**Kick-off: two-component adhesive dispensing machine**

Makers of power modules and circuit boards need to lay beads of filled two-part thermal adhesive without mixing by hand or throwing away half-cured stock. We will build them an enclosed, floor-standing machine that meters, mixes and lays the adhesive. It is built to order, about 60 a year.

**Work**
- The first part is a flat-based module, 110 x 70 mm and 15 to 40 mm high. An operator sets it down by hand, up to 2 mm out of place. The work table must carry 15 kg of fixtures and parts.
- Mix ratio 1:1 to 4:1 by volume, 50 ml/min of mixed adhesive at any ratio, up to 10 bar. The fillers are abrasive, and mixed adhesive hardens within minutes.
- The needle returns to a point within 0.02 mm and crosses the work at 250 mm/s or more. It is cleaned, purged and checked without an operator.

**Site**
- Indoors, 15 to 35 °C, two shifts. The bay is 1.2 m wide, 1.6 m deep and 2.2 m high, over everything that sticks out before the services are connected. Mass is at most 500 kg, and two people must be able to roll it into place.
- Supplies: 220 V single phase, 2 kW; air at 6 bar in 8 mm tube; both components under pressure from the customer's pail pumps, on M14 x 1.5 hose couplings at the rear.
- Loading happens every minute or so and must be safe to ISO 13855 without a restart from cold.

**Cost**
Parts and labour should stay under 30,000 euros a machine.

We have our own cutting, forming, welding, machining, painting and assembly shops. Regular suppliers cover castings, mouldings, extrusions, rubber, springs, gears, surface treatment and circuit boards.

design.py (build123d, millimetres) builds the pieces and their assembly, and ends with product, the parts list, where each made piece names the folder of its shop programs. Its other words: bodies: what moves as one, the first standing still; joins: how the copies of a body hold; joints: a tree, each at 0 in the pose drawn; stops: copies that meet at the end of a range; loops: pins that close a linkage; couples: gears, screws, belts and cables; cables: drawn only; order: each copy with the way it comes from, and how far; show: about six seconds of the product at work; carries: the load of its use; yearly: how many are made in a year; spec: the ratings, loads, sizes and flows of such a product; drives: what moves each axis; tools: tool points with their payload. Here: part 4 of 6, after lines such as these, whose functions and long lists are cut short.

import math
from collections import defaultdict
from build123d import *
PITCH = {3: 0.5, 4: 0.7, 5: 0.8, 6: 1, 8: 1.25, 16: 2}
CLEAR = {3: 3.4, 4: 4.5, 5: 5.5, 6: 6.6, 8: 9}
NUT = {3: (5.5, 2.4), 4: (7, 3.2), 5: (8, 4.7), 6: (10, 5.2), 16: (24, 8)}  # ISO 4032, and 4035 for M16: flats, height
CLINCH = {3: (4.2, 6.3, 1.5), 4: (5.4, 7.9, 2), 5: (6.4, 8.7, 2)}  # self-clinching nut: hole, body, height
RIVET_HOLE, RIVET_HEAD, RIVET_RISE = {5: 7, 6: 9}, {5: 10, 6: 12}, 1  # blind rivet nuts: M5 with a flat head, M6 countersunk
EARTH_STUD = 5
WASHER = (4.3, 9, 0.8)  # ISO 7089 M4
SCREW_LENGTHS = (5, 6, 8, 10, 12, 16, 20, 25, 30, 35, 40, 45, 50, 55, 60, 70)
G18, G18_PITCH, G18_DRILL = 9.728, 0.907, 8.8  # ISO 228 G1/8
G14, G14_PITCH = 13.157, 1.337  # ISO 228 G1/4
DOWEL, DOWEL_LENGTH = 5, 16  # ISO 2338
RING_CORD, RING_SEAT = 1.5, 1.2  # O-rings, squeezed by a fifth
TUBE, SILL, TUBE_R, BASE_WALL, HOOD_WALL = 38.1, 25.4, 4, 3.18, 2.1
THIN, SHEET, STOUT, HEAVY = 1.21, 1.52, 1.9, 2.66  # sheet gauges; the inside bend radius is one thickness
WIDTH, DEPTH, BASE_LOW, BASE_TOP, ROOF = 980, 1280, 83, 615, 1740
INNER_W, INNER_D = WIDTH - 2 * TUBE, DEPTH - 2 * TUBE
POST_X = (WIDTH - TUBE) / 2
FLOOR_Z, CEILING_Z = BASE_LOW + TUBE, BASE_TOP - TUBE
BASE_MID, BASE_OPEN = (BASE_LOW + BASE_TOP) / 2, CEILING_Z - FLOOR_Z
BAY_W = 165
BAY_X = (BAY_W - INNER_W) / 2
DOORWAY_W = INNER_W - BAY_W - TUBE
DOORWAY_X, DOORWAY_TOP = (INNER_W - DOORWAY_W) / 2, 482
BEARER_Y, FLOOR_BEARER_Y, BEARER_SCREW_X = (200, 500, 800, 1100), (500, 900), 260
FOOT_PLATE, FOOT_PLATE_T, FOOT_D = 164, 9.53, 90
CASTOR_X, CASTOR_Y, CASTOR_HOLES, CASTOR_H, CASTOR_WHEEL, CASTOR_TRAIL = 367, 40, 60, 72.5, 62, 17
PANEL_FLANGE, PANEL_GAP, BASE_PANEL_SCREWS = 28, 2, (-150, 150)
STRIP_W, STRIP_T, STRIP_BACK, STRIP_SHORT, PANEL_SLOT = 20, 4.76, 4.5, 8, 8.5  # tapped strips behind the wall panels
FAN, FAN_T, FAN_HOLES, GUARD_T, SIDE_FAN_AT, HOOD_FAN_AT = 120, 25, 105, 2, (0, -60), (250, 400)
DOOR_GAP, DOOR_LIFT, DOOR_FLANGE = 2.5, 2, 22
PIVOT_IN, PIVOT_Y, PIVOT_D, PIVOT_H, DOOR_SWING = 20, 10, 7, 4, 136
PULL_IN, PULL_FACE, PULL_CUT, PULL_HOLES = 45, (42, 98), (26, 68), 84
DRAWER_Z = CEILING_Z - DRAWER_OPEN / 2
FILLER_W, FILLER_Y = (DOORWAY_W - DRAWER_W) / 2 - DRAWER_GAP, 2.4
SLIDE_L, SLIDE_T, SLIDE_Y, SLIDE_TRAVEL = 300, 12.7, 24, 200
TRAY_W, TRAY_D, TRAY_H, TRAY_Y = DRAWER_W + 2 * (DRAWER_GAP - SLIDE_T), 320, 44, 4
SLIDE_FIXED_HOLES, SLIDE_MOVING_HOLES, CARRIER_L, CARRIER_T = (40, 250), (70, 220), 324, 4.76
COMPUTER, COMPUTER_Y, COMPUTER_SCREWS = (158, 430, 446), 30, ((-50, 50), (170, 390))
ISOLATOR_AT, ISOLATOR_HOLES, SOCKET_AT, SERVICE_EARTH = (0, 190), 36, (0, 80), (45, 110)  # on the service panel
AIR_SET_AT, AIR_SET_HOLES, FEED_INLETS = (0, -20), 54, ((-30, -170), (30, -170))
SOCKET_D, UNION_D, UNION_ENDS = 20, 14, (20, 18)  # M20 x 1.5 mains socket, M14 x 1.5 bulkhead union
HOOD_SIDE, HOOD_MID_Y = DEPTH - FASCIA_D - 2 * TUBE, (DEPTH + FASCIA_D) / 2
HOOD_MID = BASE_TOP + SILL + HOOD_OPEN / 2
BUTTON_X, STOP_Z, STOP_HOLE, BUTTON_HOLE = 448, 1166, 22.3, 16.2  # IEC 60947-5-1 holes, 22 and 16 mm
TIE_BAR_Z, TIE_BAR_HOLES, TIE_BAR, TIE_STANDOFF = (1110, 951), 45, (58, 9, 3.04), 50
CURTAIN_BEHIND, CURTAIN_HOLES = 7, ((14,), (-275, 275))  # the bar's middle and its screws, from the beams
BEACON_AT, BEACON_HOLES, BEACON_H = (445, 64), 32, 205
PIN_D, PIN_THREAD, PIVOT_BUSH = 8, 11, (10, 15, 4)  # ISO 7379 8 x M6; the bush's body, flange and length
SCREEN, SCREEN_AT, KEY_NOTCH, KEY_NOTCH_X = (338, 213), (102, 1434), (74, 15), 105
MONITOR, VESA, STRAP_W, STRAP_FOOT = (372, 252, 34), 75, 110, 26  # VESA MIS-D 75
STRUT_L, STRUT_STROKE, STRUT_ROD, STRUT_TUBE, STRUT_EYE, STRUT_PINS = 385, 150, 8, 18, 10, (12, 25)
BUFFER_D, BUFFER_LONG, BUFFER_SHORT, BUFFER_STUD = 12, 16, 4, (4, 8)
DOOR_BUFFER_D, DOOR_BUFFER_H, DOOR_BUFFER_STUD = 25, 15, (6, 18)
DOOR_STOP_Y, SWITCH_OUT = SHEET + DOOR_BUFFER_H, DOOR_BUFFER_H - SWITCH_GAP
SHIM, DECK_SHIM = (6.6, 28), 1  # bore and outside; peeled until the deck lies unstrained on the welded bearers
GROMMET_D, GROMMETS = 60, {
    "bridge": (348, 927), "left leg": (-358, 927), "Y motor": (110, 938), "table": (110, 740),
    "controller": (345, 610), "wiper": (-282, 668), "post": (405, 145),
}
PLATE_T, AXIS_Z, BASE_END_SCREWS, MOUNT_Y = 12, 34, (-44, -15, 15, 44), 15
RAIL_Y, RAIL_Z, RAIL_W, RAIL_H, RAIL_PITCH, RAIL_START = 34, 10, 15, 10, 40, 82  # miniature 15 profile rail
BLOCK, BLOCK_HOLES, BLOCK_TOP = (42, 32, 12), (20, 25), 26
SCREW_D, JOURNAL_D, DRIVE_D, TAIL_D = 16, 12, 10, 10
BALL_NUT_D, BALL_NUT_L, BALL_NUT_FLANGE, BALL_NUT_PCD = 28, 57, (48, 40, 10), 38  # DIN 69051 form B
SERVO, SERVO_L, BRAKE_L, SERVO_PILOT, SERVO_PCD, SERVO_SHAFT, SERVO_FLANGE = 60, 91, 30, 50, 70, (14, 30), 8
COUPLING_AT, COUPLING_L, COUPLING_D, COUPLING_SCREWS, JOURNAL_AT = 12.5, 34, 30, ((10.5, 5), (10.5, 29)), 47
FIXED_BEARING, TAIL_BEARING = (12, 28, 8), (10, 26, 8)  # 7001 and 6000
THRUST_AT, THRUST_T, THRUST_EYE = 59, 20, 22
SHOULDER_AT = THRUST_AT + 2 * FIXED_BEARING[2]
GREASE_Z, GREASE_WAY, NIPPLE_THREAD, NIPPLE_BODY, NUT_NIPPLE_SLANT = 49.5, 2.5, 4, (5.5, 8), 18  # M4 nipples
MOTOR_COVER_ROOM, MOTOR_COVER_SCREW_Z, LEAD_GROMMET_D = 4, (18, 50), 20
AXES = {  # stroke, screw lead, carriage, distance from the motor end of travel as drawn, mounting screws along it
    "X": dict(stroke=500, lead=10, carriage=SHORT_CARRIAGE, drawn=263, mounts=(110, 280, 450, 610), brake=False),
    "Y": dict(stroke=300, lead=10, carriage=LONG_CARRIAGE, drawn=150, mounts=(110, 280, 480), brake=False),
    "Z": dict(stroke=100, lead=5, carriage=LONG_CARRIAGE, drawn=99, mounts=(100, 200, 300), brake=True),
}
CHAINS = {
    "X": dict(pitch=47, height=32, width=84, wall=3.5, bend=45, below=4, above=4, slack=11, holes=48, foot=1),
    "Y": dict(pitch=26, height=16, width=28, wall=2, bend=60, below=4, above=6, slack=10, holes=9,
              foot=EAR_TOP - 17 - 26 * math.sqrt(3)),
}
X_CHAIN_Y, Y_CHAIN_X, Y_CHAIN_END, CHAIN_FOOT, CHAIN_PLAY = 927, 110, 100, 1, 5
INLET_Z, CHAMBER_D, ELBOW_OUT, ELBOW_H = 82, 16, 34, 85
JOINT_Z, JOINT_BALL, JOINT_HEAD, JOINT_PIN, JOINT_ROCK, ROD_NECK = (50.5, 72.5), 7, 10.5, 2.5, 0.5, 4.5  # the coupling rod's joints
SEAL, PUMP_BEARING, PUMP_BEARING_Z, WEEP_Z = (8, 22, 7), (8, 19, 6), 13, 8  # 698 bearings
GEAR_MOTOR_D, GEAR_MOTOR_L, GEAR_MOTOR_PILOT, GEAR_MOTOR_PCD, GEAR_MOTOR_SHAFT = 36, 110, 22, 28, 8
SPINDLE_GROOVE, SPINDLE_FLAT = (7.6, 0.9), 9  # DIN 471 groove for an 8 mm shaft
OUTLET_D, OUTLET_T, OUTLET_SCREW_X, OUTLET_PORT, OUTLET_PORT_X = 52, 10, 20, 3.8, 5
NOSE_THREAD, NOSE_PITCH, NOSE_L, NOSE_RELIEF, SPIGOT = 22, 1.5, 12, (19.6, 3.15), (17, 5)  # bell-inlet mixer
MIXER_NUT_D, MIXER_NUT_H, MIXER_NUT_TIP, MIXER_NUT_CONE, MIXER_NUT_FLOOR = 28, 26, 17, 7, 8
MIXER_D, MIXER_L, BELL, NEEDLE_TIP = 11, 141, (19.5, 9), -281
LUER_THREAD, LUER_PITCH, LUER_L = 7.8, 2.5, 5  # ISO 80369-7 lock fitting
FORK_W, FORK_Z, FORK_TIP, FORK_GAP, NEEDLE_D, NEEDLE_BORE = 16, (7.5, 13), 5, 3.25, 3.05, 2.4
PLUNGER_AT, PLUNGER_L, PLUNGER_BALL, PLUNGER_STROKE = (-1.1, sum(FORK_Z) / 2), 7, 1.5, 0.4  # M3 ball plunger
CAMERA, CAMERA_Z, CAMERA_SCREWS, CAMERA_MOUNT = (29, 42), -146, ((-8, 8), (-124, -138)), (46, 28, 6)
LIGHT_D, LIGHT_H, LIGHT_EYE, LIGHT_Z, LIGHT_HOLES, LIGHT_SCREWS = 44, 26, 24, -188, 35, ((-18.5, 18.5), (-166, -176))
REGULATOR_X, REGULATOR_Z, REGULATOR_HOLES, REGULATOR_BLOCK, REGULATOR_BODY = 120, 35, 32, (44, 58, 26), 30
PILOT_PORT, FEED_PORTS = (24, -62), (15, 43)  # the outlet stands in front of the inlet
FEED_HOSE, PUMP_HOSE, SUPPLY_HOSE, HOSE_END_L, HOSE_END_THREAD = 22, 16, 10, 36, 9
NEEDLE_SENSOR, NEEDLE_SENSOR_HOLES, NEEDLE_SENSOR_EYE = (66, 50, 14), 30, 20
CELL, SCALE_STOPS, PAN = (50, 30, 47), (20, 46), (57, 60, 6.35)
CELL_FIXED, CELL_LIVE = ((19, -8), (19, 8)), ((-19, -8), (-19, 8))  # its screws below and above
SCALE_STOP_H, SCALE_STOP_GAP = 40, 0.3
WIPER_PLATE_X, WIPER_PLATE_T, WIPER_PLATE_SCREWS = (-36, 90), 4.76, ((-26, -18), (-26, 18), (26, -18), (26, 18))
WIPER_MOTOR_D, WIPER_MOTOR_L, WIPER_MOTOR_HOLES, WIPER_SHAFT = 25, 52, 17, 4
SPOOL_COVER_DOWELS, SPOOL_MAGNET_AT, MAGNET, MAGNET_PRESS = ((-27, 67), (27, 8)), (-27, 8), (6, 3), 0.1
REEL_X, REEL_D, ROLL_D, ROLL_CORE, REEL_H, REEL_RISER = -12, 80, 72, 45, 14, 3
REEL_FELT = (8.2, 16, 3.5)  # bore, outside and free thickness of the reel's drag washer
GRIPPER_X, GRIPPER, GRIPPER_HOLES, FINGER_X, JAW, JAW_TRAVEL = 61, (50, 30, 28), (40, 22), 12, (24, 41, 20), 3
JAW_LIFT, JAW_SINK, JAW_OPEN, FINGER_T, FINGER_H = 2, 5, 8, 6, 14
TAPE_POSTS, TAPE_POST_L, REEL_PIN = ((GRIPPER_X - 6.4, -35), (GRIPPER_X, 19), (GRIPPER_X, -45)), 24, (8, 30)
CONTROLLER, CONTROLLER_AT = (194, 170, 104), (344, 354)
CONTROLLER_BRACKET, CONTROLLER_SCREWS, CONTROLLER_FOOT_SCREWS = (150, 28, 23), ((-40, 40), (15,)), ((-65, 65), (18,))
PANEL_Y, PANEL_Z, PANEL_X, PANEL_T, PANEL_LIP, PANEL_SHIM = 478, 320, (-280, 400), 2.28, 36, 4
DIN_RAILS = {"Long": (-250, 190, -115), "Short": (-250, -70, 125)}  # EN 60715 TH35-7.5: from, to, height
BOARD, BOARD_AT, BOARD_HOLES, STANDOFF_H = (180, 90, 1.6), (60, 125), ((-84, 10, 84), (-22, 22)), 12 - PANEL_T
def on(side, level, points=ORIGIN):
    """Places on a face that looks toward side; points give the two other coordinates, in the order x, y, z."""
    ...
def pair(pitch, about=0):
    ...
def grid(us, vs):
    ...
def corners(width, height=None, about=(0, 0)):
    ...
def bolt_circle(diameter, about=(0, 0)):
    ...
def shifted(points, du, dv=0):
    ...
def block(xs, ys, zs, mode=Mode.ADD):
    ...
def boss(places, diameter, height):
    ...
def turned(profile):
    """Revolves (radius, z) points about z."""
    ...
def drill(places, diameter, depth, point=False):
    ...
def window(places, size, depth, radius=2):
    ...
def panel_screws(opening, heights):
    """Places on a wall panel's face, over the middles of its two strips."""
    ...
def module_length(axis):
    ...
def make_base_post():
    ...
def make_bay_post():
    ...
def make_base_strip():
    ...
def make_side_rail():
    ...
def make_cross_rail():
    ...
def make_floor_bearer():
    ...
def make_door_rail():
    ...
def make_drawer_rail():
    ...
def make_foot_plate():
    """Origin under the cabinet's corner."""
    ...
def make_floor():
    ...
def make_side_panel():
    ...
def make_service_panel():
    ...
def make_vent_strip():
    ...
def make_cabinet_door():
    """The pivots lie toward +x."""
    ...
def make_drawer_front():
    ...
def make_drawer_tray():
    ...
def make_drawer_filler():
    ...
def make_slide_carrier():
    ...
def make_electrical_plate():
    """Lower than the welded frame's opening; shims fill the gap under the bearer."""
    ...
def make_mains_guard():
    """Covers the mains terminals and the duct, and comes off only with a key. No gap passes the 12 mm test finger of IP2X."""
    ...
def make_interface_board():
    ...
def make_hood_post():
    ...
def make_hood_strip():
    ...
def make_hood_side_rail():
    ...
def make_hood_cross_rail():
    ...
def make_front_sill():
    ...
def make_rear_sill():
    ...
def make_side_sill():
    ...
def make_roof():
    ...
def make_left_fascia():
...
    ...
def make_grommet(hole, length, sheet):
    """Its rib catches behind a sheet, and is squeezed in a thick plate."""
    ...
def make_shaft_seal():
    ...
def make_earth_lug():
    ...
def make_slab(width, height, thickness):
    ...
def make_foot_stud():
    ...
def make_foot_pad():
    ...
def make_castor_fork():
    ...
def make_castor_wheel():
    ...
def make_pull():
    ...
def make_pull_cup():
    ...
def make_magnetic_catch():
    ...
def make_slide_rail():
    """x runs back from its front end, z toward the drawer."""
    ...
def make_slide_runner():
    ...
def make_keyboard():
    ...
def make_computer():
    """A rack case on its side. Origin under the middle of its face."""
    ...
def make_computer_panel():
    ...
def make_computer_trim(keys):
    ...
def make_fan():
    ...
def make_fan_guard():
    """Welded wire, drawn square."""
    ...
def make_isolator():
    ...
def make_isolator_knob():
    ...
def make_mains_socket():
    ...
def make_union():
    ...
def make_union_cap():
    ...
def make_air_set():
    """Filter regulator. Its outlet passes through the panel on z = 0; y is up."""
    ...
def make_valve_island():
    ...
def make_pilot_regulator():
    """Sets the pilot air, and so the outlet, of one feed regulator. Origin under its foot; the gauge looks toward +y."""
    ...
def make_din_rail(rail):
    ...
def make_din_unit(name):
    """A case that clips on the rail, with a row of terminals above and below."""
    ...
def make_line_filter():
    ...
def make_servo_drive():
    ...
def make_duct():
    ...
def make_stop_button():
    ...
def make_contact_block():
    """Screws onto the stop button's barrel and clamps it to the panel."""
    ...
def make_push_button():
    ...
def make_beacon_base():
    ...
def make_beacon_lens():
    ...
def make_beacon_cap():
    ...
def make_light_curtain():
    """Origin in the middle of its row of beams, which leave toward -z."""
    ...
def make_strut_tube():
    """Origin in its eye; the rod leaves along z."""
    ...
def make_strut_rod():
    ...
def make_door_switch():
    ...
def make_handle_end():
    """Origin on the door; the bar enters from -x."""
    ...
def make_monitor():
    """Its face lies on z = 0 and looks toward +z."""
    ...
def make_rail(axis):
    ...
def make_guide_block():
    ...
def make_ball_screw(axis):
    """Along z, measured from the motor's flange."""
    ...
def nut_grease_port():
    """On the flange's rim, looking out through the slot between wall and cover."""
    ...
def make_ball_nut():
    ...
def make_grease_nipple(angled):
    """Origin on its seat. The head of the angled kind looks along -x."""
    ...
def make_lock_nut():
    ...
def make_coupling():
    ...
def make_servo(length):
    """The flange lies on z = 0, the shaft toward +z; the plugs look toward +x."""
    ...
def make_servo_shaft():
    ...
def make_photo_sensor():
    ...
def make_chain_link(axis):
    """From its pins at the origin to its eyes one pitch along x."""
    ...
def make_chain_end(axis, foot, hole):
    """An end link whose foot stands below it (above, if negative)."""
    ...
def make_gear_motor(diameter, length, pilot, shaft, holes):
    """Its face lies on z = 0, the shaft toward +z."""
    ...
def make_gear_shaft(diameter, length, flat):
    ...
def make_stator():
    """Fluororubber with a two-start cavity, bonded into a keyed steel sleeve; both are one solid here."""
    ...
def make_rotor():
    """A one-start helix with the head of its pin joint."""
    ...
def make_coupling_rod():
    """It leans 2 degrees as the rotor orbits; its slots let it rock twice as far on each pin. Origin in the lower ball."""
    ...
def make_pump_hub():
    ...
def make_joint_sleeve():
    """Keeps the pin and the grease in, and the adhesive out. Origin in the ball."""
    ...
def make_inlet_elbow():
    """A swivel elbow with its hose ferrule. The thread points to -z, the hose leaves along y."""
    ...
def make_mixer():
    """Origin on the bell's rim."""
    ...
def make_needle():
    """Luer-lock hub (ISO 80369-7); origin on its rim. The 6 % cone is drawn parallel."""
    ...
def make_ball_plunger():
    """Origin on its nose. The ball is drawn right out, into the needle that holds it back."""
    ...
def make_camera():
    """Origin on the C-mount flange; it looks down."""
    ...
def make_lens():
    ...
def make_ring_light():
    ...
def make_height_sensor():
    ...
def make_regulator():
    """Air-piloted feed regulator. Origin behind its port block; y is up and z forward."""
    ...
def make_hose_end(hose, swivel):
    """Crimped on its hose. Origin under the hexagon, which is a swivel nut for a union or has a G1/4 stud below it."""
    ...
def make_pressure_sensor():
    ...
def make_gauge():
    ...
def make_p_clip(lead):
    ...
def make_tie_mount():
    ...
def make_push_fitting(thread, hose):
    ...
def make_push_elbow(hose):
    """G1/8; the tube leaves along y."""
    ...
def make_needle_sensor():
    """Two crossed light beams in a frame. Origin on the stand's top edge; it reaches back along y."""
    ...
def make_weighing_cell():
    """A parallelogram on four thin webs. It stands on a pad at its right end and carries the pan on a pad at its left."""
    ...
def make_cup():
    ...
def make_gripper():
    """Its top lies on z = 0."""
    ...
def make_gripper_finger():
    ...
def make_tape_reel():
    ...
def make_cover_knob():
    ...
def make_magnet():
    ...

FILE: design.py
def make_pump_controller():
    """Origin under the middle of its face."""
    width, depth, height = CONTROLLER
    with BuildPart() as case:
        block(pair(width), (0, depth), (5, height))
        fillet(case.edges().filter_by(Axis.Y), 4)
        window(on("-Y", 0, [(0, height / 2 + 2)]), (width - 12, height - 17), 2)
        boss(on("+Z", 0, corners(width - 30, depth - 30, (0, depth / 2))), 16, 5)
        boss(on("-Y", 2, grid([43], (28, 52, 74))), 11, 4)
        drill(on("+Y", depth, grid(*CONTROLLER_SCREWS)), 4, 8)
    return case.part


def make_controller_knob():
    with BuildPart() as knob:
        turned([(0, 0), (13, 0), (13, 12), (11, 14), (0, 14)])
    return knob.part


# ==== Parts list ====================================================================================================
PIECES, MAKERS = {}, {}

WHITE, BLACK, CLEAR_ANODISED = "#f1f1f1 paint", "black anodised", "anodised aluminium"
S235, DC01, AL6061, AL5052 = "mild steel S235", "steel DC01", "aluminium 6061-T6", "aluminium 5052-H32"


def made(material, finish, *makers):
    for maker in makers:
        folder = maker.__name__.removeprefix("make_")
        name = folder.replace("_", " ").capitalize()
        PIECES[name], MAKERS[name] = {"folder": folder, "material": material, "finish": finish}, (maker,)


def bought(name, sold_as, maker, *sizes, **data):
    PIECES[name], MAKERS[name] = {"bought": sold_as, **data}, (maker, *sizes)
    return name


def threads(places, size, length, pitch=None, male=False):
    """Threads that run from each place into its -z."""
    return [{"male": male, "d": size, "pitch": pitch or PITCH[size], "from": xyz(p),
             "to": xyz(p * Pos(0, 0, -length))} for p in places]


def xyz(place):
    return [round(v, 4) for v in place.position]


def of(material, finish, grams=None):
    return {"material": material, "finish": finish, **({"grams": grams} if grams else {})}


made(S235, WHITE, make_base_post, make_bay_post, make_side_rail, make_cross_rail, make_floor_bearer, make_door_rail,
     make_drawer_rail,
     make_foot_plate, make_slide_carrier, make_pin_pad, make_base_strip, make_hood_strip,
     make_hood_post, make_hood_side_rail, make_hood_cross_rail, make_front_sill, make_rear_sill, make_side_sill)
made(DC01, WHITE, make_floor, make_side_panel, make_service_panel, make_vent_strip, make_cabinet_door, make_drawer_front,
     make_drawer_tray,
     make_drawer_filler, make_roof, make_left_fascia, make_right_fascia, make_outer_cheek, make_inner_cheek,
     make_hatch_cheek, make_hatch_cover,
     make_door_stop, make_hood_side_panel, make_hood_rear_panel, make_lift_door, make_door_rib, make_monitor_strap)
made(DC01, "zinc steel", make_electrical_plate, make_mains_guard, make_controller_bracket, make_tie_bar, make_chain_tray, make_sensor_flag)
made(S235, "zinc steel", make_bearing_cap)
made(DC01, "black paint", make_hose_bracket, make_light_bracket)
made(S235, "black paint", make_sensor_stand)
made(S235, "nickel", make_deck)
made("acrylic", "clear", make_side_window)
made("FR4", "green plastic", make_interface_board)
made("aluminium 6063-T6", CLEAR_ANODISED, make_handle_bar, make_x_module_base, make_y_module_base, make_z_module_base,
     make_x_module_cover, make_y_module_cover, make_z_module_cover)
made(AL5052, CLEAR_ANODISED, make_motor_cover, make_brake_motor_cover)
made(AL5052, WHITE, make_end_cap)
made(AL6061, CLEAR_ANODISED, make_bridge_shoe, make_bridge_leg, make_bridge_beam, make_gusset, make_motor_plate, make_end_plate,
     make_thrust_block, make_short_carriage, make_long_carriage, make_motor_flange, make_manifold, make_outlet, make_scale_base,
     make_scale_pan, make_wiper_base, make_wiper_post, make_drip_tray, make_wiper_plate)
made(AL6061, BLACK, make_saddle, make_z_plate, make_chain_arm, make_head_plate, make_pump_plate, make_pump_housing,
     make_bearing_housing,
     make_mixer_guide, make_camera_plate, make_camera_mount, make_left_hanger, make_right_hanger, make_table, make_nest, make_take_up_spool)
made("stainless steel 303", "stainless steel", make_mixer_nut)
made("stainless steel 420", "stainless steel", make_pump_spindle)
made("acetal (POM)", "#efe8de plastic", make_cup_holder, make_wiper_body, make_spool_cover, make_wiper_jaw)

PIECES["Foot plate"]["threads"] = threads(on("+Z", FOOT_PLATE_T / 2, [(TUBE / 2, TUBE / 2)]), 16, FOOT_PLATE_T)
PIECES["Outlet"]["threads"] = threads(on("-Z", -OUTLET_T - NOSE_L), NOSE_THREAD, NOSE_L - NOSE_RELIEF[1], NOSE_PITCH, True)
PIECES["Mixer nut"]["threads"] = threads(on("+Z", MIXER_NUT_H), NOSE_THREAD, NOSE_L, NOSE_PITCH)

for m, standard in ((4, "ISO4032"), (16, "ISO4035")):
    bought(f"Nut M{m}", f"{standard} M{m}", make_nut, m, *NUT[m])
for m, height in ((4, 5), (5, 6.2), (6, 7)):
    bought(f"Stiff nut M{m}", f"ISO10511 M{m}", make_stiff_nut, m, height)
bought("Flange nut M4", "flange nut M4, smooth, class 8, zinc plated", make_flange_nut, **of("steel", "zinc steel"),
       threads=threads(on("-Z", 0), 4, 4.6))
bought("Washer M4", "ISO7089 M4", make_ring, *WASHER)
for name, m, head, wall, depth in (("Hood", 5, "flat", HOOD_WALL, 9.8), ("Base", 5, "flat", BASE_WALL, 12.3),
                                   ("Flush", 6, "countersunk", BASE_WALL, 13)):
    bought(f"{name} rivet nut", f"blind rivet nut M{m}, {head} head, set in a {wall} mm wall", make_rivet_nut, m, depth,
           **of("steel", "zinc steel"), threads=threads(on("-Z", -depth), m, m + 0.5))
for m in CLINCH:
    bought(f"Clinch nut M{m}", f"CLINCH M{m}", make_clinch_nut, m)
for m, length in ((3, 3), (3, 5), (4, 4), (4, 12)):
    bought(f"Set screw M{m}x{length}", f"ISO4026 M{m}x{length}", make_set_screw, m, length)
for bore in (8, 12, 23):
    bought(f"O-ring {bore}", f"ORING {bore}x{RING_CORD}", make_o_ring, bore, material="rubber FKM")
for name, number, sizes in (("Tail bearing", 6000, TAIL_BEARING), ("Pump bearing", 698, PUMP_BEARING)):
    bought(f"{name} inner ring", f"BEARING {number}", make_inner_ring, *sizes)
    bought(f"{name} outer ring", f"BEARING {number}", make_outer_ring, *sizes)
bought("Deck screw", "ISO10642 M6x30", make_countersunk_screw, 6, 30, finish="stainless steel")
for name, height in (("Deck", DECK_SHIM), ("Plate", PANEL_SHIM)):
    bought(f"{name} shim", f"laminated peel shim {SHIM[0]} x {SHIM[1]} x {height + 2}, leaves of 0.05", make_ring, *SHIM, height,
           **of("stainless steel 304", "stainless steel"))  # drawn as peeled for a frame without error
bought("Dowel", f"ISO2338 {DOWEL}x{DOWEL_LENGTH}", make_pin, DOWEL, DOWEL_LENGTH)
bought("Tape post", f"ISO2338 {DOWEL}x{TAPE_POST_L}", make_pin, DOWEL, TAPE_POST_L)
bought("Tail circlip", "shaft circlip DIN 471 10 x 1", make_circlip, 9.6, 14, 1, **of("spring steel", "blackened steel"))
bought("Spindle circlip", "shaft circlip DIN 471 8 x 0.8", make_circlip, SPINDLE_GROOVE[0], 11, 0.8,
       **of("spring steel", "blackened steel"))
bought("Door pivot", f"spacer sleeve 5.2 x {PIVOT_D} x {PIVOT_H}", make_ring, 5.2, PIVOT_D, PIVOT_H, **of("brass", "nickel"))
bought("Door washer", "nylon washer 7.2 x 14 x 1", make_ring, PIVOT_D + 0.2, 14, DOOR_LIFT - RIVET_RISE,
       **of("PA6", "white plastic"))
bought("Pivot bush", "flanged plain bush 8 x 10 x 4", make_pivot_bush, **of("sintered bronze", "bronze"))
for name, length in zip(("Short", "Long"), STRUT_PINS):
    bought(f"{name} door pin", f"shoulder screw 8 x {length}, M6, ISO 7379, 12.9", make_shoulder_screw, PIN_D, length, 6,
           PIN_THREAD,
           **of("alloy steel 12.9", "blackened steel"), threads=threads(on("+Z", 0), 6, PIN_THREAD, male=True))
    bought(f"{name} strut spacer", f"spacer sleeve 8.2 x 13 x {length - STRUT_EYE}", make_ring, 8.2, 13, length - STRUT_EYE,
           **of("PA6", "white plastic"))
for name, height in (("Short", BUFFER_SHORT), ("Long", BUFFER_LONG)):
    bought(f"{name} buffer", f"rubber buffer {BUFFER_D} x {height}, M4 stud", make_buffer, BUFFER_D, height, BUFFER_STUD,
           **of("rubber NR", "black rubber"), threads=threads(on("+Z", 0), *BUFFER_STUD, male=True))
bought("Door buffer", f"rubber buffer {DOOR_BUFFER_D} x {DOOR_BUFFER_H}, 55 Shore A, M6 stud", make_buffer, DOOR_BUFFER_D, DOOR_BUFFER_H,
       DOOR_BUFFER_STUD, **of("rubber NR", "black rubber"), threads=threads(on("+Z", 0), *DOOR_BUFFER_STUD, male=True))
bought("Shaft seal", "rotary shaft seal 8 x 22 x 7, FKM, 10 bar", make_shaft_seal, **of("rubber FKM", "black rubber"))
bought("Earth lug", "ring terminal M5 for 2.5 mm2", make_earth_lug, **of("copper", "tin"))
bought("Earth stud", "STUD M5x12", make_stud, EARTH_STUD, 12)
for name, hole, *sizes in (("Grommet", GROMMET_D, 12, 3), ("Lead grommet", LEAD_GROMMET_D, 4, 1.6)):
    bought(name, f"push-in cable grommet for a {hole} mm hole", make_grommet, hole, *sizes, **of("TPE", "black rubber"))

unit = "levelling foot M16, base 90, 800 kg"
bought("Foot stud", unit, make_foot_stud, **of("zinc steel", "zinc steel", 200), threads=threads(on("+Z", 120), 16, 76, male=True))
bought("Foot pad", unit, make_foot_pad, **of("PA6", "black plastic", 110))
unit = "low machine castor with brake, 62 x 41 nylon, 200 kg"
bought("Castor fork", unit, make_castor_fork, **of("steel", "black paint", 380))
bought("Castor wheel", unit, make_castor_wheel, **of("PA6", "black plastic", 80))
unit = "recessed pull 98 x 42"
bought("Pull", unit, make_pull, **of("zinc", "chrome", 40))
bought("Pull cup", unit, make_pull_cup, **of("ABS", "black plastic", 6))
bought("Magnetic catch", "magnetic catch 46 wide, 4 kg", make_magnetic_catch, **of("ABS", "white plastic", 20))
unit = "ball-bearing drawer slide 35 x 300, 200 travel, 25 kg, with hold-in detent"
bought("Slide rail", unit, make_slide_rail, **of("steel", "zinc steel", 150))
bought("Slide runner", unit, make_slide_runner, **of("steel", "zinc steel", 100),
       threads=threads(on("+Z", SLIDE_T, grid(SLIDE_MOVING_HOLES, [0])), 4, 3))
bought("Keyboard", "wireless keyboard with touch pad", make_keyboard, **of("ABS", "black plastic", 450))
unit = "industrial computer with motion and camera cards, 220 V 300 W"
bought("Computer", unit, make_computer, **of("steel", "#a9a98a paint", 12000),
       threads=threads(on("-Z", 0, grid(*COMPUTER_SCREWS)), 5, 10))
bought("Computer panel", unit, make_computer_panel, **of("ABS", "black plastic", 10))
bought("Computer trim", unit, make_computer_trim, (), **of("ABS", "black plastic", 10))
bought("Computer key trim", unit, make_computer_trim, ((74, 8), (64, 8), (35, 5), (17, 4)), **of("ABS", "black plastic", 10))
bought("Fan", "axial fan 120 x 120 x 25, 24 V 4 W, 135 m3/h", make_fan, **of("PBT-GF30", "black plastic", 160))
bought("Fan guard", "wire finger guard 120", make_fan_guard, **of("steel", "chrome", 35))
unit = "main isolator 20 A 250 V, 2-pole, plate 48 x 48"
bought("Isolator", unit, make_isolator, **of("PA6 V0", "dark grey plastic", 90),
       threads=threads(on("-Z", 0, corners(ISOLATOR_HOLES)), 4, 10))
bought("Isolator knob", "isolator handle with front plate 48 x 48", make_isolator_knob, **of("PA6 V0", "#c0281e plastic", 25))
bought("Mains socket", "keyed panel inlet M20 x 1.5, L N PE, 250 V 20 A", make_mains_socket, **of("PA6", "black plastic", 10),
       threads=threads(on("+Z", 0), SOCKET_D, 10, 1.5, True))
bought("Socket nut", "panel lock nut M20 x 1.5", make_nut, SOCKET_D, 26, 6, **of("PA6", "black plastic", 3),
       threads=threads(on("+Z", 6), SOCKET_D, 6, 1.5))
bought("Union", "bulkhead hose union M14 x 1.5, 7 bore", make_union, **of("stainless steel 316", "stainless steel", 45),
       threads=threads(on("+Z", 0), UNION_D, UNION_ENDS[0], 1.5, True) + threads(on("+Z", UNION_ENDS[1]), UNION_D, 12, 1.5, True))
bought("Union nut", "bulkhead nut M14 x 1.5", make_nut, UNION_D, 19, 6, **of("stainless steel 316", "stainless steel", 8),
       threads=threads(on("+Z", 6), UNION_D, 6, 1.5))
bought("Union cap", "blanking cap M14 x 1.5", make_union_cap, **of("stainless steel 316", "stainless steel"),
       threads=threads(on("-Z", 0), UNION_D, HOSE_END_THREAD, 1.5))
bought("Air set", "air filter regulator with gauge, 8 mm inlet, 10 bar", make_air_set, **of("aluminium", "light grey paint", 300))
bought("Valve island", "valve island 24 V 4 W: dump valve, gripper valve and vacuum ejector with switch", make_valve_island,
       **of("aluminium", "light grey paint", 520))
bought("Pilot regulator", "precision air regulator 0.1 to 6 bar, with locking knob, gauge, foot and 4 mm push-in ports",
       make_pilot_regulator, **of("aluminium", "light grey paint", 150))
for rail in DIN_RAILS:
    bought(f"{rail} DIN rail", f"DIN rail TH35-7.5 x {DIN_RAILS[rail][1] - DIN_RAILS[rail][0]}", make_din_rail, rail,
           **of("steel", "zinc steel"))
for name, sold_as, finish, grams in (
    ("Safety relay", "safety relay 24 V 3 W, 3 two-channel inputs, 4 safe outputs, monitored reset", "#e8c21a plastic",
     300), ("Power supply", "DIN rail power supply 220 V to 24 V 240 W", "aluminium", 1000),
    ("Contactor", "contactor 18 A, mirror contact, coil 24 V 5 W", "light grey plastic",
     480), ("Terminal row", "terminal row L, N and PE, 24 A", "grey plastic", 150),
    ("Breaker", "circuit breaker 2-pole C16, 230 V", "white plastic",
     220), ("PLC", "PLC 24 V 12 W, 24 digital and 2 analogue inputs, 16 outputs, EtherCAT", "dark grey plastic", 650),
):
    bought(name, sold_as + ", with rail clip", make_din_unit, name, **of("PA6 V0", finish, grams))
bought("Line filter", "mains filter 250 V 16 A", make_line_filter, **of("steel", "zinc steel", 350))
bought("Servo drive", "servo drive 220 V 400 W, 2.8 A, 10 A peak, 24 V logic supply, safe stop 1 and torque off", make_servo_drive,
       **of("PC V0", "dark grey plastic", 900))
bought("Duct", "slotted wiring duct 60 x 80", make_duct, **of("PVC", "grey plastic"))
bought("Board standoff", "STANDOFF M3x12", make_ring, 3, CLINCH[3][0], STANDOFF_H + PANEL_T)
for name, m, height in (("Tie standoff", 3, TIE_STANDOFF), ("Scale stop", 4, SCALE_STOP_H)):
    bought(name, f"male-female standoff M{m} x {height}", make_standoff, m, height, **of("brass", "nickel"),
           threads=threads(on("+Z", 0), m, 2 * m, male=True) + threads(on("+Z", height), m, 2 * m))
bought("Stop button", "emergency stop head 22 mm, 40 mm mushroom, twist release", make_stop_button,
       **of("PA6", "#d8281a plastic", 35), threads=threads(on("+Z", 0), 22, 22, 1.5, True))
bought("Stop contacts", "emergency stop contact block 2 NC, 24 V", make_contact_block, **of("PA6", "black plastic", 30),
       threads=threads(on("-Z", 0), 22, 21, 1.5))
bought("Stop disc", "emergency stop backing disc 54", make_ring, STOP_HOLE, 54, 2, **of("ABS", "#f2c80f plastic"))
bought("Push button", "stainless push button 16 mm, momentary, two contacts, 24 V", make_push_button,
       **of("stainless steel 304", "stainless steel", 16), threads=threads(on("+Z", 0), 16, 16, 1, True))
bought("Button nut", "knurled panel ring M16 x 1", make_ring, 16, 21, 4, **of("brass", "nickel"),
       threads=threads(on("+Z", 4), 16, 4, 1))
unit = "signal tower 50 mm, three-colour LED, 24 V 3 W"
bought("Beacon base", unit, make_beacon_base, **of("aluminium", "aluminium", 180),
       threads=threads(on("-Z", 0, grid(pair(BEACON_HOLES), [0])), 4, 10))
bought("Beacon lens", unit, make_beacon_lens, **of("PC", "#ffc81e plastic", 40))
bought("Beacon cap", unit, make_beacon_cap, **of("aluminium", "aluminium", 15))
for name in ("sender", "receiver"):
    bought(f"Curtain {name}", f"safety light curtain {name}, type 4, 14 mm resolution, no blind ends, 15 ms, 24 V 3 W", make_light_curtain,
           **of("aluminium", "#e8c21a paint", 250), threads=threads(on("-Z", 0, grid(*CURTAIN_HOLES)), 4, 10))
unit = f"gas spring with eyes {STRUT_ROD}/{STRUT_TUBE}, stroke {STRUT_STROKE}, length {STRUT_L}, 100 N"
bought("Gas spring tube", unit, make_strut_tube, **of(S235, "black paint", 115))
bought("Gas spring rod", unit, make_strut_rod, **of("steel C45", "chrome", 60))
bought("Door switch", "inductive safety sensor M12 x 1, range 4 mm, two channels, 24 V", make_door_switch, **of("brass", "nickel", 30),
       threads=threads(on("+Z", SWITCH_OUT), 12, SWITCH_OUT + HEAVY, 1, True))
bought("Handle end", "tube handle end for a 25.4 mm bar, front fixing M6", make_handle_end, **of("PA6", "black plastic", 55))
unit = "monitor 15.6 inch, 24 V 15 W, VESA 75"
bought("Monitor", unit, make_monitor, **of("ABS", "black plastic", 1500),
       threads=threads(on("-Z", -MONITOR[2], corners(VESA)), 4, 10))
bought("Monitor screen", unit, make_slab, SCREEN[0] - 26, SCREEN[1] - 36, 1, **of("glass", "#0b1220 plastic", 200))
bought("Monitor keys", unit, make_slab, *KEY_NOTCH, 1, **of("PET", "light grey plastic", 1))

for axis, data in AXES.items():
    tail = module_length(axis) - PLATE_T - 0.5
    bought(f"{axis} rail", "profile rail and carriage miniature 15, cut to length, 4.61 kN", make_rail, axis,
           **of("bearing steel", "ground steel"))
    unit = f"ground ball screw and nut {SCREW_D} x {data['lead']}, C5, thread {tail - SHOULDER_AT:.0f} long"
    bought(f"{axis} ball screw", unit, make_ball_screw, axis, **of("bearing steel", "bright steel"),
           threads=threads(on("+Z", tail), SCREW_D, tail - SHOULDER_AT, data["lead"],
                           True) + threads(on("-Z", JOURNAL_AT), JOURNAL_D, THRUST_AT - JOURNAL_AT, 1, True))
    bought(f"{axis} ball nut", unit, make_ball_nut, **of("bearing steel", "grey steel", 241),
           threads=threads(on("+Z", BALL_NUT_FLANGE[2]), SCREW_D, BALL_NUT_L, data["lead"])
           + threads([nut_grease_port()], 4, NIPPLE_THREAD + 1))
bought("Guide block", "profile rail and carriage miniature 15, cut to length, 4.61 kN", make_guide_block,
       **of("bearing steel", "ground steel", 59),
       threads=threads(on("+Z", BLOCK_TOP - RAIL_Z, corners(*BLOCK_HOLES)), 3, 4.5))
unit = "angular contact ball bearing 7001, sealed"
bought("Thrust bearing inner ring", unit, make_inner_ring, *FIXED_BEARING, **of("bearing steel", "ground steel", 7))
bought("Thrust bearing outer ring", unit, make_outer_ring, *FIXED_BEARING, **of("bearing steel", "ground steel", 16))
for name in ("Straight", "Angled"):
    bought(f"{name} grease nipple", f"miniature grease nipple M4, {name.lower()}", make_grease_nipple, name == "Angled",
           **of("brass", "nickel"), threads=threads(on("+Z", 0), 4, NIPPLE_THREAD, male=True))
bought("Lock nut", "self-locking bearing nut M12 x 1", make_lock_nut, **of("steel C45", "blackened steel"),
       threads=threads(on("+Z", 10.5), JOURNAL_D, 8, 1))
bought("Coupling", "clamping disc coupling 30 x 34, bores 14 and 10, 6 N m", make_coupling, **of("aluminium", "aluminium", 50),
       threads=threads(on("+Y", -0.5, COUPLING_SCREWS), 3, 8))
for name, length, extra, grams in (("Servo", SERVO_L, "", 1100), ("Brake servo", SERVO_L + BRAKE_L, ", spring brake 24 V", 1500)):
    unit = f"AC servo motor 60 mm, 220 V 400 W, 1.27 N m, 3000 rpm, 17-bit encoder{extra}"
    bought(name, unit, make_servo, length, **of("aluminium", "black paint", grams))
    bought(f"{name} shaft", unit, make_servo_shaft, **of("steel C45", "steel"))
bought("Photo sensor", "slotted photo sensor 5 mm, 24 V", make_photo_sensor, **of("PBT-GF30", "black plastic", 4))
for axis, data in CHAINS.items():
    unit, nylon = f"cable chain {data['height']} x {data['width']}, pitch {data['pitch']}", of("PA6", "black plastic")
    bought(f"{axis} chain link", unit, make_chain_link, axis, **nylon)
    bought(f"{axis} chain anchor", unit, make_chain_end, axis, CHAIN_FOOT, CLEAR[4], **nylon)
bought("X chain end", PIECES["X chain link"]["bought"], make_chain_end, "X", -CHAINS["X"]["foot"], CLEAR[4], **nylon)
bought("Y chain end", unit, make_chain_end, "Y", data["foot"], 4, **nylon,
       threads=threads(on("-Z", -data["height"] / 2 - data["foot"], grid([data["pitch"] / 2], pair(data["holes"]))), 4,
                       data["foot"]))

for name, unit, sizes, shaft, grams in (
    ("Pump motor", "planetary gear motor 36 mm, 24 V, 110 rpm, 1.5 N m, with encoder",
     (GEAR_MOTOR_D, GEAR_MOTOR_L, GEAR_MOTOR_PILOT, GEAR_MOTOR_SHAFT, bolt_circle(GEAR_MOTOR_PCD)), (GEAR_MOTOR_SHAFT, 20, 3), 409),
    ("Wiper motor", "spur gear motor 25 mm, 24 V, 30 rpm, 0.3 N m",
     (WIPER_MOTOR_D, WIPER_MOTOR_L, 7, WIPER_SHAFT, grid(pair(WIPER_MOTOR_HOLES), [0])), (WIPER_SHAFT, 23, 1.5), 90),
):
    bought(name, unit, make_gear_motor, *sizes, **of("steel", "black paint", grams), threads=threads(on("+Z", 0, sizes[-1]), 3, 7))
    bought(f"{name} shaft", unit, make_gear_shaft, *shaft, **of("steel C45", "steel"))
unit = "progressive cavity rotor and stator set with pin-jointed coupling rod, 0.42 ml a turn"
bought("Pump stator", unit, make_stator, **of("rubber FKM", "black rubber"))
bought("Pump rotor", unit, make_rotor, **of("stainless steel 420", "polished steel"))
bought("Coupling rod", unit, make_coupling_rod, **of("stainless steel 420", "polished steel"))
bought("Joint pin", unit, make_pin, JOINT_PIN, JOINT_HEAD - 0.2, **of("stainless steel 420", "polished steel"))
bought("Joint sleeve", unit, make_joint_sleeve, **of("rubber FKM", "black rubber"))
bought("Pump hub", unit, make_pump_hub, **of("stainless steel 420", "polished steel"),
       threads=threads(on("+X", 6, [(0, INLET_Z)]), 3, 3.5))
bought("Inlet elbow", "swivel hose elbow G1/8 with face seal and ferrule", make_inlet_elbow,
       **of("stainless steel 316", "stainless steel", 110), threads=threads(on("+Z", 0), G18, 8, G18_PITCH, True))
bought("Mixer", "bell-inlet static mixer, 8 mm, 14 elements, luer-lock outlet", make_mixer, **of("PP", "#6d7480 plastic"),
       threads=threads(on("-Z", -MIXER_L - LUER_L), LUER_THREAD, LUER_L, LUER_PITCH))
bought("Needle", f"luer-lock dispensing needle, {NEEDLE_BORE} bore x 25", make_needle, **of("stainless steel 304", "stainless steel"),
       threads=threads(on("+Z", 0), LUER_THREAD, LUER_L, LUER_PITCH, True))
bought("Ball plunger", "spring ball plunger M3 x 7, stainless, 1.5 to 3 N", make_ball_plunger,
       **of("stainless steel 303", "stainless steel"), threads=threads(on("+Z", 0), 3, PLUNGER_L, male=True))
bought("Camera", "CCD camera 29 mm, C-mount, power over Ethernet 3 W", make_camera, **of("aluminium", "black paint", 80),
       threads=threads(on("+Y", CAMERA[0] / 2, shifted(grid(*CAMERA_SCREWS), 0, -CAMERA_Z)), 3,
                       6) + threads(on("-Z", 0), 25.4, 5, 0.794))
bought("Lens", "C-mount lens 16 mm", make_lens, **of("aluminium", "black paint", 60),
       threads=threads(on("+Z", 4), 25.4, 4, 0.794, True))
bought("Ring light", "blue LED ring light 44 mm, 24 V 3 W", make_ring_light, **of("aluminium", "#1428c8 paint", 50),
       threads=threads(on("+Z", 0, grid(pair(LIGHT_HOLES), [0])), 3, 8))
bought("Height sensor", "laser height sensor 24 V 1 W", make_height_sensor, **of("aluminium", "black paint", 60))
bought("Regulator", "air-piloted material regulator, 0 to 6 bar", make_regulator,
       **of("stainless steel 316", "stainless steel", 600),
       threads=threads(on("+Z", REGULATOR_BODY - 2, [(0, PILOT_PORT[1])]), 5, 7)
       + threads(on("+Y", REGULATOR_BLOCK[2] / 2, grid([0], FEED_PORTS)), G14, HOSE_END_THREAD + 3, G14_PITCH))
for hose in (FEED_HOSE, PUMP_HOSE):
    bought(f"Stud hose end {hose}", f"crimped end for a {hose} mm hose, live-swivel G1/4 stud with face seal", make_hose_end, hose, False,
           **of("steel", "blackened steel", 3 * hose), threads=threads(on("+Z", 0), G14, HOSE_END_THREAD, G14_PITCH, True))
for hose in (FEED_HOSE, SUPPLY_HOSE):
    bought(f"Swivel hose end {hose}", f"crimped end for a {hose} mm hose, swivel nut M14 x 1.5 with face seal", make_hose_end, hose, True,
           **of("steel", "blackened steel", 3 * hose), threads=threads(on("-Z", 0), UNION_D, HOSE_END_THREAD, 1.5))
bought("Pressure sensor", "flush pressure sensor G1/8 with face seal, 0 to 40 bar, 24 V", make_pressure_sensor,
       **of("stainless steel 316", "black paint", 18), threads=threads(on("+Z", 0), G18, 10, G18_PITCH, True))
bought("Regulator gauge", "back-entry pressure gauge 28 mm, M5, 10 bar", make_gauge, **of("steel", "white paint", 25),
       threads=threads(on("+Z", 0), 5, 5, male=True))
for lead in (4, 5):
    bought(f"P clip {lead}", f"nylon P-clip {lead} mm", make_p_clip, lead, **of("PA6", "black plastic"))
bought("Tie mount", "cable tie saddle for two M3 screws", make_tie_mount, **of("PA6", "black plastic"))
bought("Vacuum fitting", "push-in fitting G1/8 for 10 mm tube", make_push_fitting, G18, 10, **of("brass", "black plastic", 18),
       threads=threads(on("+Z", 0), G18, 5, G18_PITCH, True))
for hose in (6, 10):
    bought(f"Vacuum elbow {hose}", f"push-in swivel elbow G1/8 for {hose} mm tube", make_push_elbow, hose,
           **of("PBT-GF30", "black plastic", 10),
           threads=threads(on("+Z", 0), G18, 5, G18_PITCH, True))
bought("Sensing fitting", "push-in fitting M5 for 4 mm tube", make_push_fitting, 5, 4, **of("brass", "nickel", 4),
       threads=threads(on("+Z", 0), 5, 5, male=True))
bought("Needle sensor", "crossed-beam needle sensor 24 V 1 W", make_needle_sensor, **of("aluminium", "black paint", 130),
       threads=threads(on("-Y", 0, grid(pair(NEEDLE_SENSOR_HOLES), [-12])), 4, 9))
bought("Weighing cell", "single-point weighing cell 1 kg with amplifier, 24 V", make_weighing_cell, **of("aluminium", "#7fa22a paint", 150),
       threads=threads(on("+Z", CELL[2], CELL_LIVE) + on("-Z", 0, CELL_FIXED), 4, 10))

bought("Purge cup", "stainless beaker 150 ml", make_cup, **of("stainless steel 304", "polished steel"))
unit = "parallel air gripper cylinder, 10 bore, 6 stroke, 17 N"
bought("Gripper", unit, make_gripper, **of("aluminium", "#e6dfd6 paint", 90),
       threads=threads(on("+Z", 0, corners(*GRIPPER_HOLES)), 3, 8))
bought("Gripper finger", unit, make_gripper_finger, **of("steel", "steel"),
       threads=threads(on("+X", FINGER_X + FINGER_T / 2, [(0, WIPER_PLATE_T + 8)]), 3, 6))
unit = "reel of lint-free wiping tape, 14 mm"
bought("Tape reel", unit, make_tape_reel, **of("PS", "black plastic", 25))
bought("Tape roll", unit, make_ring, ROLL_CORE, ROLL_D, REEL_H, **of("fabric", "white plastic", 20))
bought("Cover knob", "pull knob 32 mm, through hole for M4", make_cover_knob, **of("PA6", "black plastic"))
bought("Cover magnet", f"MAGNET {MAGNET[0]}x{MAGNET[1]}", make_magnet)
bought("Reel washer", "felt drag washer {} x {} x {}, SAE F-10".format(*REEL_FELT), make_ring, *REEL_FELT[:2], REEL_RISER,
       **of("felt", "grey felt"))  # drawn squeezed
bought("Reel pin", "spacer sleeve 4.3 x 8 x 30", make_ring, 4.3, *REEL_PIN, **of("brass", "nickel"))
unit = "two-channel pump controller 220 V 150 W, outputs 24 V 3 A, two pressure inputs, two-channel enable"
bought("Pump controller", unit, make_pump_controller, **of("steel", "black paint", 2200),
       threads=threads(on("+Y", CONTROLLER[1], grid(*CONTROLLER_SCREWS)), 4, 8))
bought("Controller screen", unit, make_slab, 97, 62, 3, **of("glass", "#9a9a9a plastic", 40))
bought("Controller knob", unit, make_controller_knob, **of("aluminium", "aluminium", 15))


# ==== Placing the copies, in the order of assembly ==================================================================
UP, DOWN, LEFT, RIGHT, FRONT, BACK = (0, 0, 1), (0, 0, -1), (-1, 0, 0), (1, 0, 0), (0, -1, 0), (0, 1, 0)
HERE = Location()
FAR_SIDE = Pos(0, DEPTH, 0) * Rot(0, 0, 180)  # turns the front of the base into its rear
PLACES, BODIES = defaultdict(list), defaultdict(list, frame=[])
JOINS, JOINTS, STOPS, LOOPS, COUPLES, DRIVES, LUGS = [], [], [], [], [], [], {}


def heading(place, way=UP):
    return [round(v, 4) for v in (place * Pos(*way)).position - place.position]


def join(kind, copy, *others):
    JOINS.extend([copy, other, kind] for other in others)


class Bench:
    """A run of assembly steps, with a frame of its own and the body that its copies belong to."""

    def __init__(self, frame=HERE, body="frame", steps=None):
        self.frame, self.body, self.steps = frame, body, [] if steps is None else steps

    def at(self, place=HERE, body=None):
        """The same run of steps, in another frame or for another body."""
        return Bench(self.frame * place, body or self.body, self.steps)

    def aside(self, place=HERE, body=None):
        """A group that is built apart and brought in by take()."""
        return Bench(self.frame * place, body or self.body)

    def copy(self, piece, place=HERE, body=None):
        PLACES[piece].append(self.frame * place)
        name = f"{piece}-{len(PLACES[piece])}"
        BODIES[body or self.body].append(name)
        return name

    def step(self, copies, way, travel, then=None):
        move = {"from": heading(self.frame, way), "travel": travel}
        if then:
            move = {"path": [heading(self.frame, v) for v in ([travel * v for v in way], *then)]}
        self.steps.append({"put": copies, **move})
        return copies

    def put(self, piece, place=HERE, way=UP, travel=100, then=None, **joined):
        (name,) = self.step([self.copy(piece, place)], way, travel, then)
        for kind, others in joined.items():
            join(kind, name, *others)
        return name

    def unit(self, parts, way=UP, travel=100, then=None):
        """The parts of one bought unit, each as (piece, place) or (piece, place, body)."""
        return self.step([self.copy(*part) for part in parts], way, travel, then)

    def each(self, piece, places, travel=30, then=None, **joined):
        """Copies that go in along their own z."""
        ways = defaultdict(list)
        names = [self.copy(piece, place) for place in places]
        for name, place in zip(names, places):
            ways[tuple(heading(place))].append(name)
            for kind, others in joined.items():
                join(kind, name, *others)
        for way, copies in ways.items():
            self.step(copies, way, travel, then)
        return names

    def screws(self, size, places, through, sink=0, bite=None, button=False, then=None):
        """The longest stock screws that pass `through` and bite no deeper than asked; sink=True is a usual counterbore."""
        sink = size + 0.5 if sink is True else sink
        length = max(n for n in SCREW_LENGTHS if n <= through - sink + (bite or 2 * size) + 0.01)
        name, standard, maker = ("Button screw", "ISO7380",
                                 make_button_screw) if button else ("Cap screw", "ISO4762", make_cap_screw)
        piece = bought(f"{name} M{size}x{length}", f"{standard} M{size}x{length}", maker, size, length, finish="stainless steel")
        return self.each(piece, [place * Pos(0, 0, -sink) for place in places], length + sink + 2, then)

    def on_tubes(self, piece, places, kind, *tubes):
        """Each copy is joined to the nearest of the tubes named."""
        hosts = {f"{name}-{k}": at.position for name in tubes for k, at in enumerate(PLACES[name], 1)}
        for copy, place in zip(self.each(piece, places), places):
            join(kind, copy, min(hosts, key=lambda host: (hosts[host] - (self.frame * place).position).length))

    def rivet_nuts(self, kind, places, *tubes):
        self.on_tubes(f"{kind} rivet nut", places, "crimp", *tubes)

    def dowels(self, places, holder):
        self.each("Dowel", [place * Pos(0, 0, -DOWEL_LENGTH / 2) for place in places], press=[holder])

    def take(self, name, group, way=UP, travel=100, then=None):
        self.steps.append({"group": name, "steps": group.steps})
        self.step([f"@{name}"], way, travel, then)

    def joint(self, name, kind, moves, at, axis, limits=None, **more):
        JOINTS.append({"name": name, "type": kind, "on": self.body, "moves": moves, "at": xyz(self.frame * Pos(*at)),
                       "axis": heading(self.frame, axis), **({"range": list(limits)} if limits else {}), **more})


def face(side, level, point=(0, 0)):
    return on(side, level, [point])[0]


def corner_turns(front, back):
    """The four corners, each turned so that +x and +y point along the frame."""
    return [Pos(x, y, 0) * Rot(0, 0, 90 * k) for k, (x, y) in enumerate(((-POST_X, front), (POST_X, front), (POST_X, back), (-POST_X, back)))]


def weld_base(bench):
    """MIG-welded, ground flush at the front and then coated."""
    low, high, edge = BASE_LOW + TUBE / 2, BASE_TOP - TUBE / 2, TUBE / 2
    turns, post = corner_turns(edge, DEPTH - edge), Pos(0, 0, BASE_MID)
    posts, ends, lower = [bench.put("Base post", turns[0] * post)], [], []
    for k, end in enumerate((bench, bench.at(FAR_SIDE))):
        rails = [end.put(piece, Pos(0, edge, z), FRONT, weld=posts[-1:]) for piece, z in (("Door rail", low), ("Cross rail", high))]
        posts.append(bench.put("Base post", turns[2 * k + 1] * post, UP, 600, weld=rails))
        ends.append((end, rails, posts[-1]))
        lower.append(end.put("Side rail", Pos(POST_X, DEPTH / 2, low) * Rot(0, 180, 0), RIGHT, weld=posts[-1:] + posts[:k]))
        if not k:
            posts.append(bench.put("Base post", turns[2] * post, UP, 600, weld=lower))
    under = [bench.put("Floor bearer", Pos(0, y, FLOOR_Z - SHEET - SILL / 2), DOWN, weld=lower) for y in FLOOR_BEARER_Y]
    bench.rivet_nuts("Flush", on("+Z", FLOOR_Z - SHEET, grid(pair(2 * BEARER_SCREW_X), FLOOR_BEARER_Y[:1])), "Floor bearer")
    bench.put("Floor", Pos(0, 0, FLOOR_Z - SHEET), UP, 600, weld=[*lower, *under])
    upper = [bench.put("Side rail", Pos(x, DEPTH / 2, high), weld=its) for x, its in ((POST_X, posts[1:3]), (-POST_X, posts[::3]))]
    strips = []
    for end, rails, corner in ends:
        bay = end.put("Bay post", Pos(BAY_X + (BAY_W + TUBE) / 2, edge, BASE_MID), FRONT, weld=rails)
        strips.append([end.put("Drawer rail", Pos(DOORWAY_X, edge, DOORWAY_TOP + edge), FRONT, weld=[bay, corner]), rails[1]])
    bench.at(FAR_SIDE).put("Vent strip", face("+Y", TUBE_R, (DOORWAY_X, DRAWER_Z)), FRONT, weld=strips[1])
    bearers = [bench.put("Cross rail", Pos(0, y, high), weld=upper) for y in BEARER_Y]
    for side in (-1, 1):
        x = DOORWAY_X + side * (TRAY_W / 2 + SLIDE_T + CARRIER_T / 2)
        bench.put("Drawer filler", face("+Y", FILLER_Y, (DOORWAY_X + side * (DOORWAY_W - FILLER_W) / 2, DRAWER_Z)), FRONT,
                  weld=strips[0])
        bench.put("Slide carrier", Pos(x, 0, DRAWER_Z), (-side, 0, 0), 100, [(0, -400, 0)], weld=[*strips[0], bearers[0]])
    for post, x, y, turn in zip(posts, (-1, 1, 1, -1), (0, 0, DEPTH, DEPTH), ((0, 0, 0), (0, 180, 0), (0, 0, 180), (180, 0, 0))):
        bench.put("Foot plate", Location((x * WIDTH / 2, y, BASE_LOW - FOOT_PLATE_T / 2), turn), DOWN,
                  weld=[post, lower[x < 0], ends[y > 0][1][0]])
    for place in SIDE_PANELS:
        weld_strips(bench.at(place), INNER_D, THIN, "Base")
    weld_strips(bench.at(SERVICE), BAY_W, SHEET, "Base")


def fit_feet(bench):
    under = BASE_LOW - FOOT_PLATE_T
    for x, y in corners(2 * POST_X, DEPTH - TUBE, (0, DEPTH / 2)):
        foot = bench.aside(Pos(x, y, 0))
        stud, _ = foot.unit([("Foot stud", HERE), ("Foot pad", HERE)])
        foot.put("Nut M16", Pos(0, 0, under - NUT[16][1]))
        bench.take(f"foot {stud[-1]}", foot, DOWN)
    for (x, y), swivel in zip(corners(2 * CASTOR_X, DEPTH - 2 * CASTOR_Y, (0, DEPTH / 2)), (0, 0, -90, -90)):
        castor = bench.at(Pos(x, y, under) * Rot(0, 0, swivel))
        castor.unit([("Castor fork", HERE), ("Castor wheel", face("+Y", 0, (CASTOR_TRAIL, CASTOR_WHEEL / 2 - CASTOR_H)))], DOWN)
        castor.screws(6, on("-Z", -3, corners(CASTOR_HOLES)), 3, bite=9, button=True, then=[(0, 0, -CASTOR_H)])


def fit_fan(bench, at):
    grip = THIN + FAN_T + GUARD_T
    bench.put("Fan", Pos(*at, THIN))
    bench.put("Fan guard", Pos(*at, THIN + FAN_T))
    bench.screws(4, on("-Z", 0, corners(FAN_HOLES, about=at)), grip, button=True)
    bench.each("Stiff nut M4", on("+Z", grip, corners(FAN_HOLES, about=at)))


def earth_stud(bench, name, sheet, thickness):
    """The bench stands on a bare patch of the sheet; the lead leaves along its y."""
    bench.put("Earth stud", Pos(0, 0, -thickness), DOWN, 30, press=[sheet])
    bench.put("Earth lug", travel=30)
    bench.put("Stiff nut M5", Pos(0, 0, 1), travel=30)
    LUGS[name] = bench


def earth_screw(bench, name):
    bench.put("Earth lug", travel=30)
    bench.screws(5, on("+Z", 1), 1, bite=11, button=True, then=[(0, 0, 100)])
    LUGS[name] = bench


def weld_strips(bench, opening, thickness, storey):
    """The bench stands on the outer face of the panel that they will carry."""
    bench.on_tubes(f"{storey} strip", on("+Z", thickness, panel_screws(opening, [0])), "weld", f"{storey} post", "Bay post")


def hang_panel(bench, name, panel, opening, thickness, heights):
    """The strips' faces and the panel's seats on them are left bare, so that they bond it to the frame."""
    bench.take(name, panel, DOWN)
    bench.screws(5, on("-Z", 0, panel_screws(opening, heights)), thickness, bite=7, button=True)


def fit_pull(bench, sheet):
    """The bench's z looks out of the sheet's face."""
    holes = grid([0], pair(PULL_HOLES))
    bench.each("Clinch nut M3", on("-Z", -SHEET, holes), press=[sheet])
    bench.unit([("Pull", HERE), ("Pull cup", HERE)])
    bench.screws(3, on("+Z", 2.5, holes), 2.5, bite=4, button=True)


def fit_union(bench, place, thickness):
    bench.each("Union", [place])
    bench.each("Union nut", [place * face("-Z", -thickness)])
    bench.each(f"Swivel hose end {SUPPLY_HOSE}", [place * face("-Z", HOSE_END_THREAD - UNION_ENDS[0])])


SKIN_X = WIDTH / 2 - STRIP_BACK + THIN
SERVICE = FAR_SIDE * face("+Y", STRIP_BACK - SHEET, (BAY_X, BASE_MID))
ELECTRICS = face("-Y", PANEL_Y, (0, PANEL_Z))
SIDE_PANELS = [face("+X", -SKIN_X, (DEPTH / 2, BASE_MID)), face("-X", SKIN_X, (DEPTH / 2, BASE_MID))]
HOOD_PANELS = [face("+X", -SKIN_X, (HOOD_MID_Y, HOOD_MID)), face("-X", SKIN_X, (HOOD_MID_Y, HOOD_MID))]
REAR_PANEL = face("-Y", DEPTH - STRIP_BACK + THIN, (0, HOOD_MID))


def fit_base_panels(bench):
    for name, place in zip(("left", "right"), SIDE_PANELS):
        panel = bench.aside(place)
        panel.put("Side panel")
        fit_fan(panel, SIDE_FAN_AT)
        hang_panel(bench.at(place), f"{name} base panel", panel, INNER_D, THIN, BASE_PANEL_SCREWS)
    panel = bench.aside(SERVICE)
    sheet = panel.put("Service panel")
    earth_stud(panel.at(Pos(*SERVICE_EARTH, SHEET)), "service panel", sheet, SHEET)
    panel.put("Isolator", Pos(*ISOLATOR_AT, SHEET))
    panel.each("Isolator knob", on("-Z", 0, [ISOLATOR_AT]))
    panel.screws(4, on("-Z", -5, corners(ISOLATOR_HOLES, about=ISOLATOR_AT)), 5 + SHEET, button=True)
    panel.each("Mains socket", on("-Z", 0, [SOCKET_AT]))
    panel.each("Socket nut", on("+Z", SHEET, [SOCKET_AT]))
    panel.each("Air set", [Pos(*AIR_SET_AT) * Rot(0, 180, 0)])
    panel.screws(4, on("-Z", -3, grid(pair(AIR_SET_HOLES), AIR_SET_AT[1:])), 3 + SHEET, bite=6)
    panel.each("Nut M4", on("+Z", SHEET, grid(pair(AIR_SET_HOLES), AIR_SET_AT[1:])))
    for place in on("-Z", 0, FEED_INLETS):
        fit_union(panel, place, SHEET)
    panel.each("Union cap", on("-Z", HOSE_END_THREAD - UNION_ENDS[1], FEED_INLETS))  # until the tanks' hoses are connected
    hang_panel(bench.at(SERVICE), "service panel", panel, BAY_W, SHEET, BASE_PANEL_SCREWS)
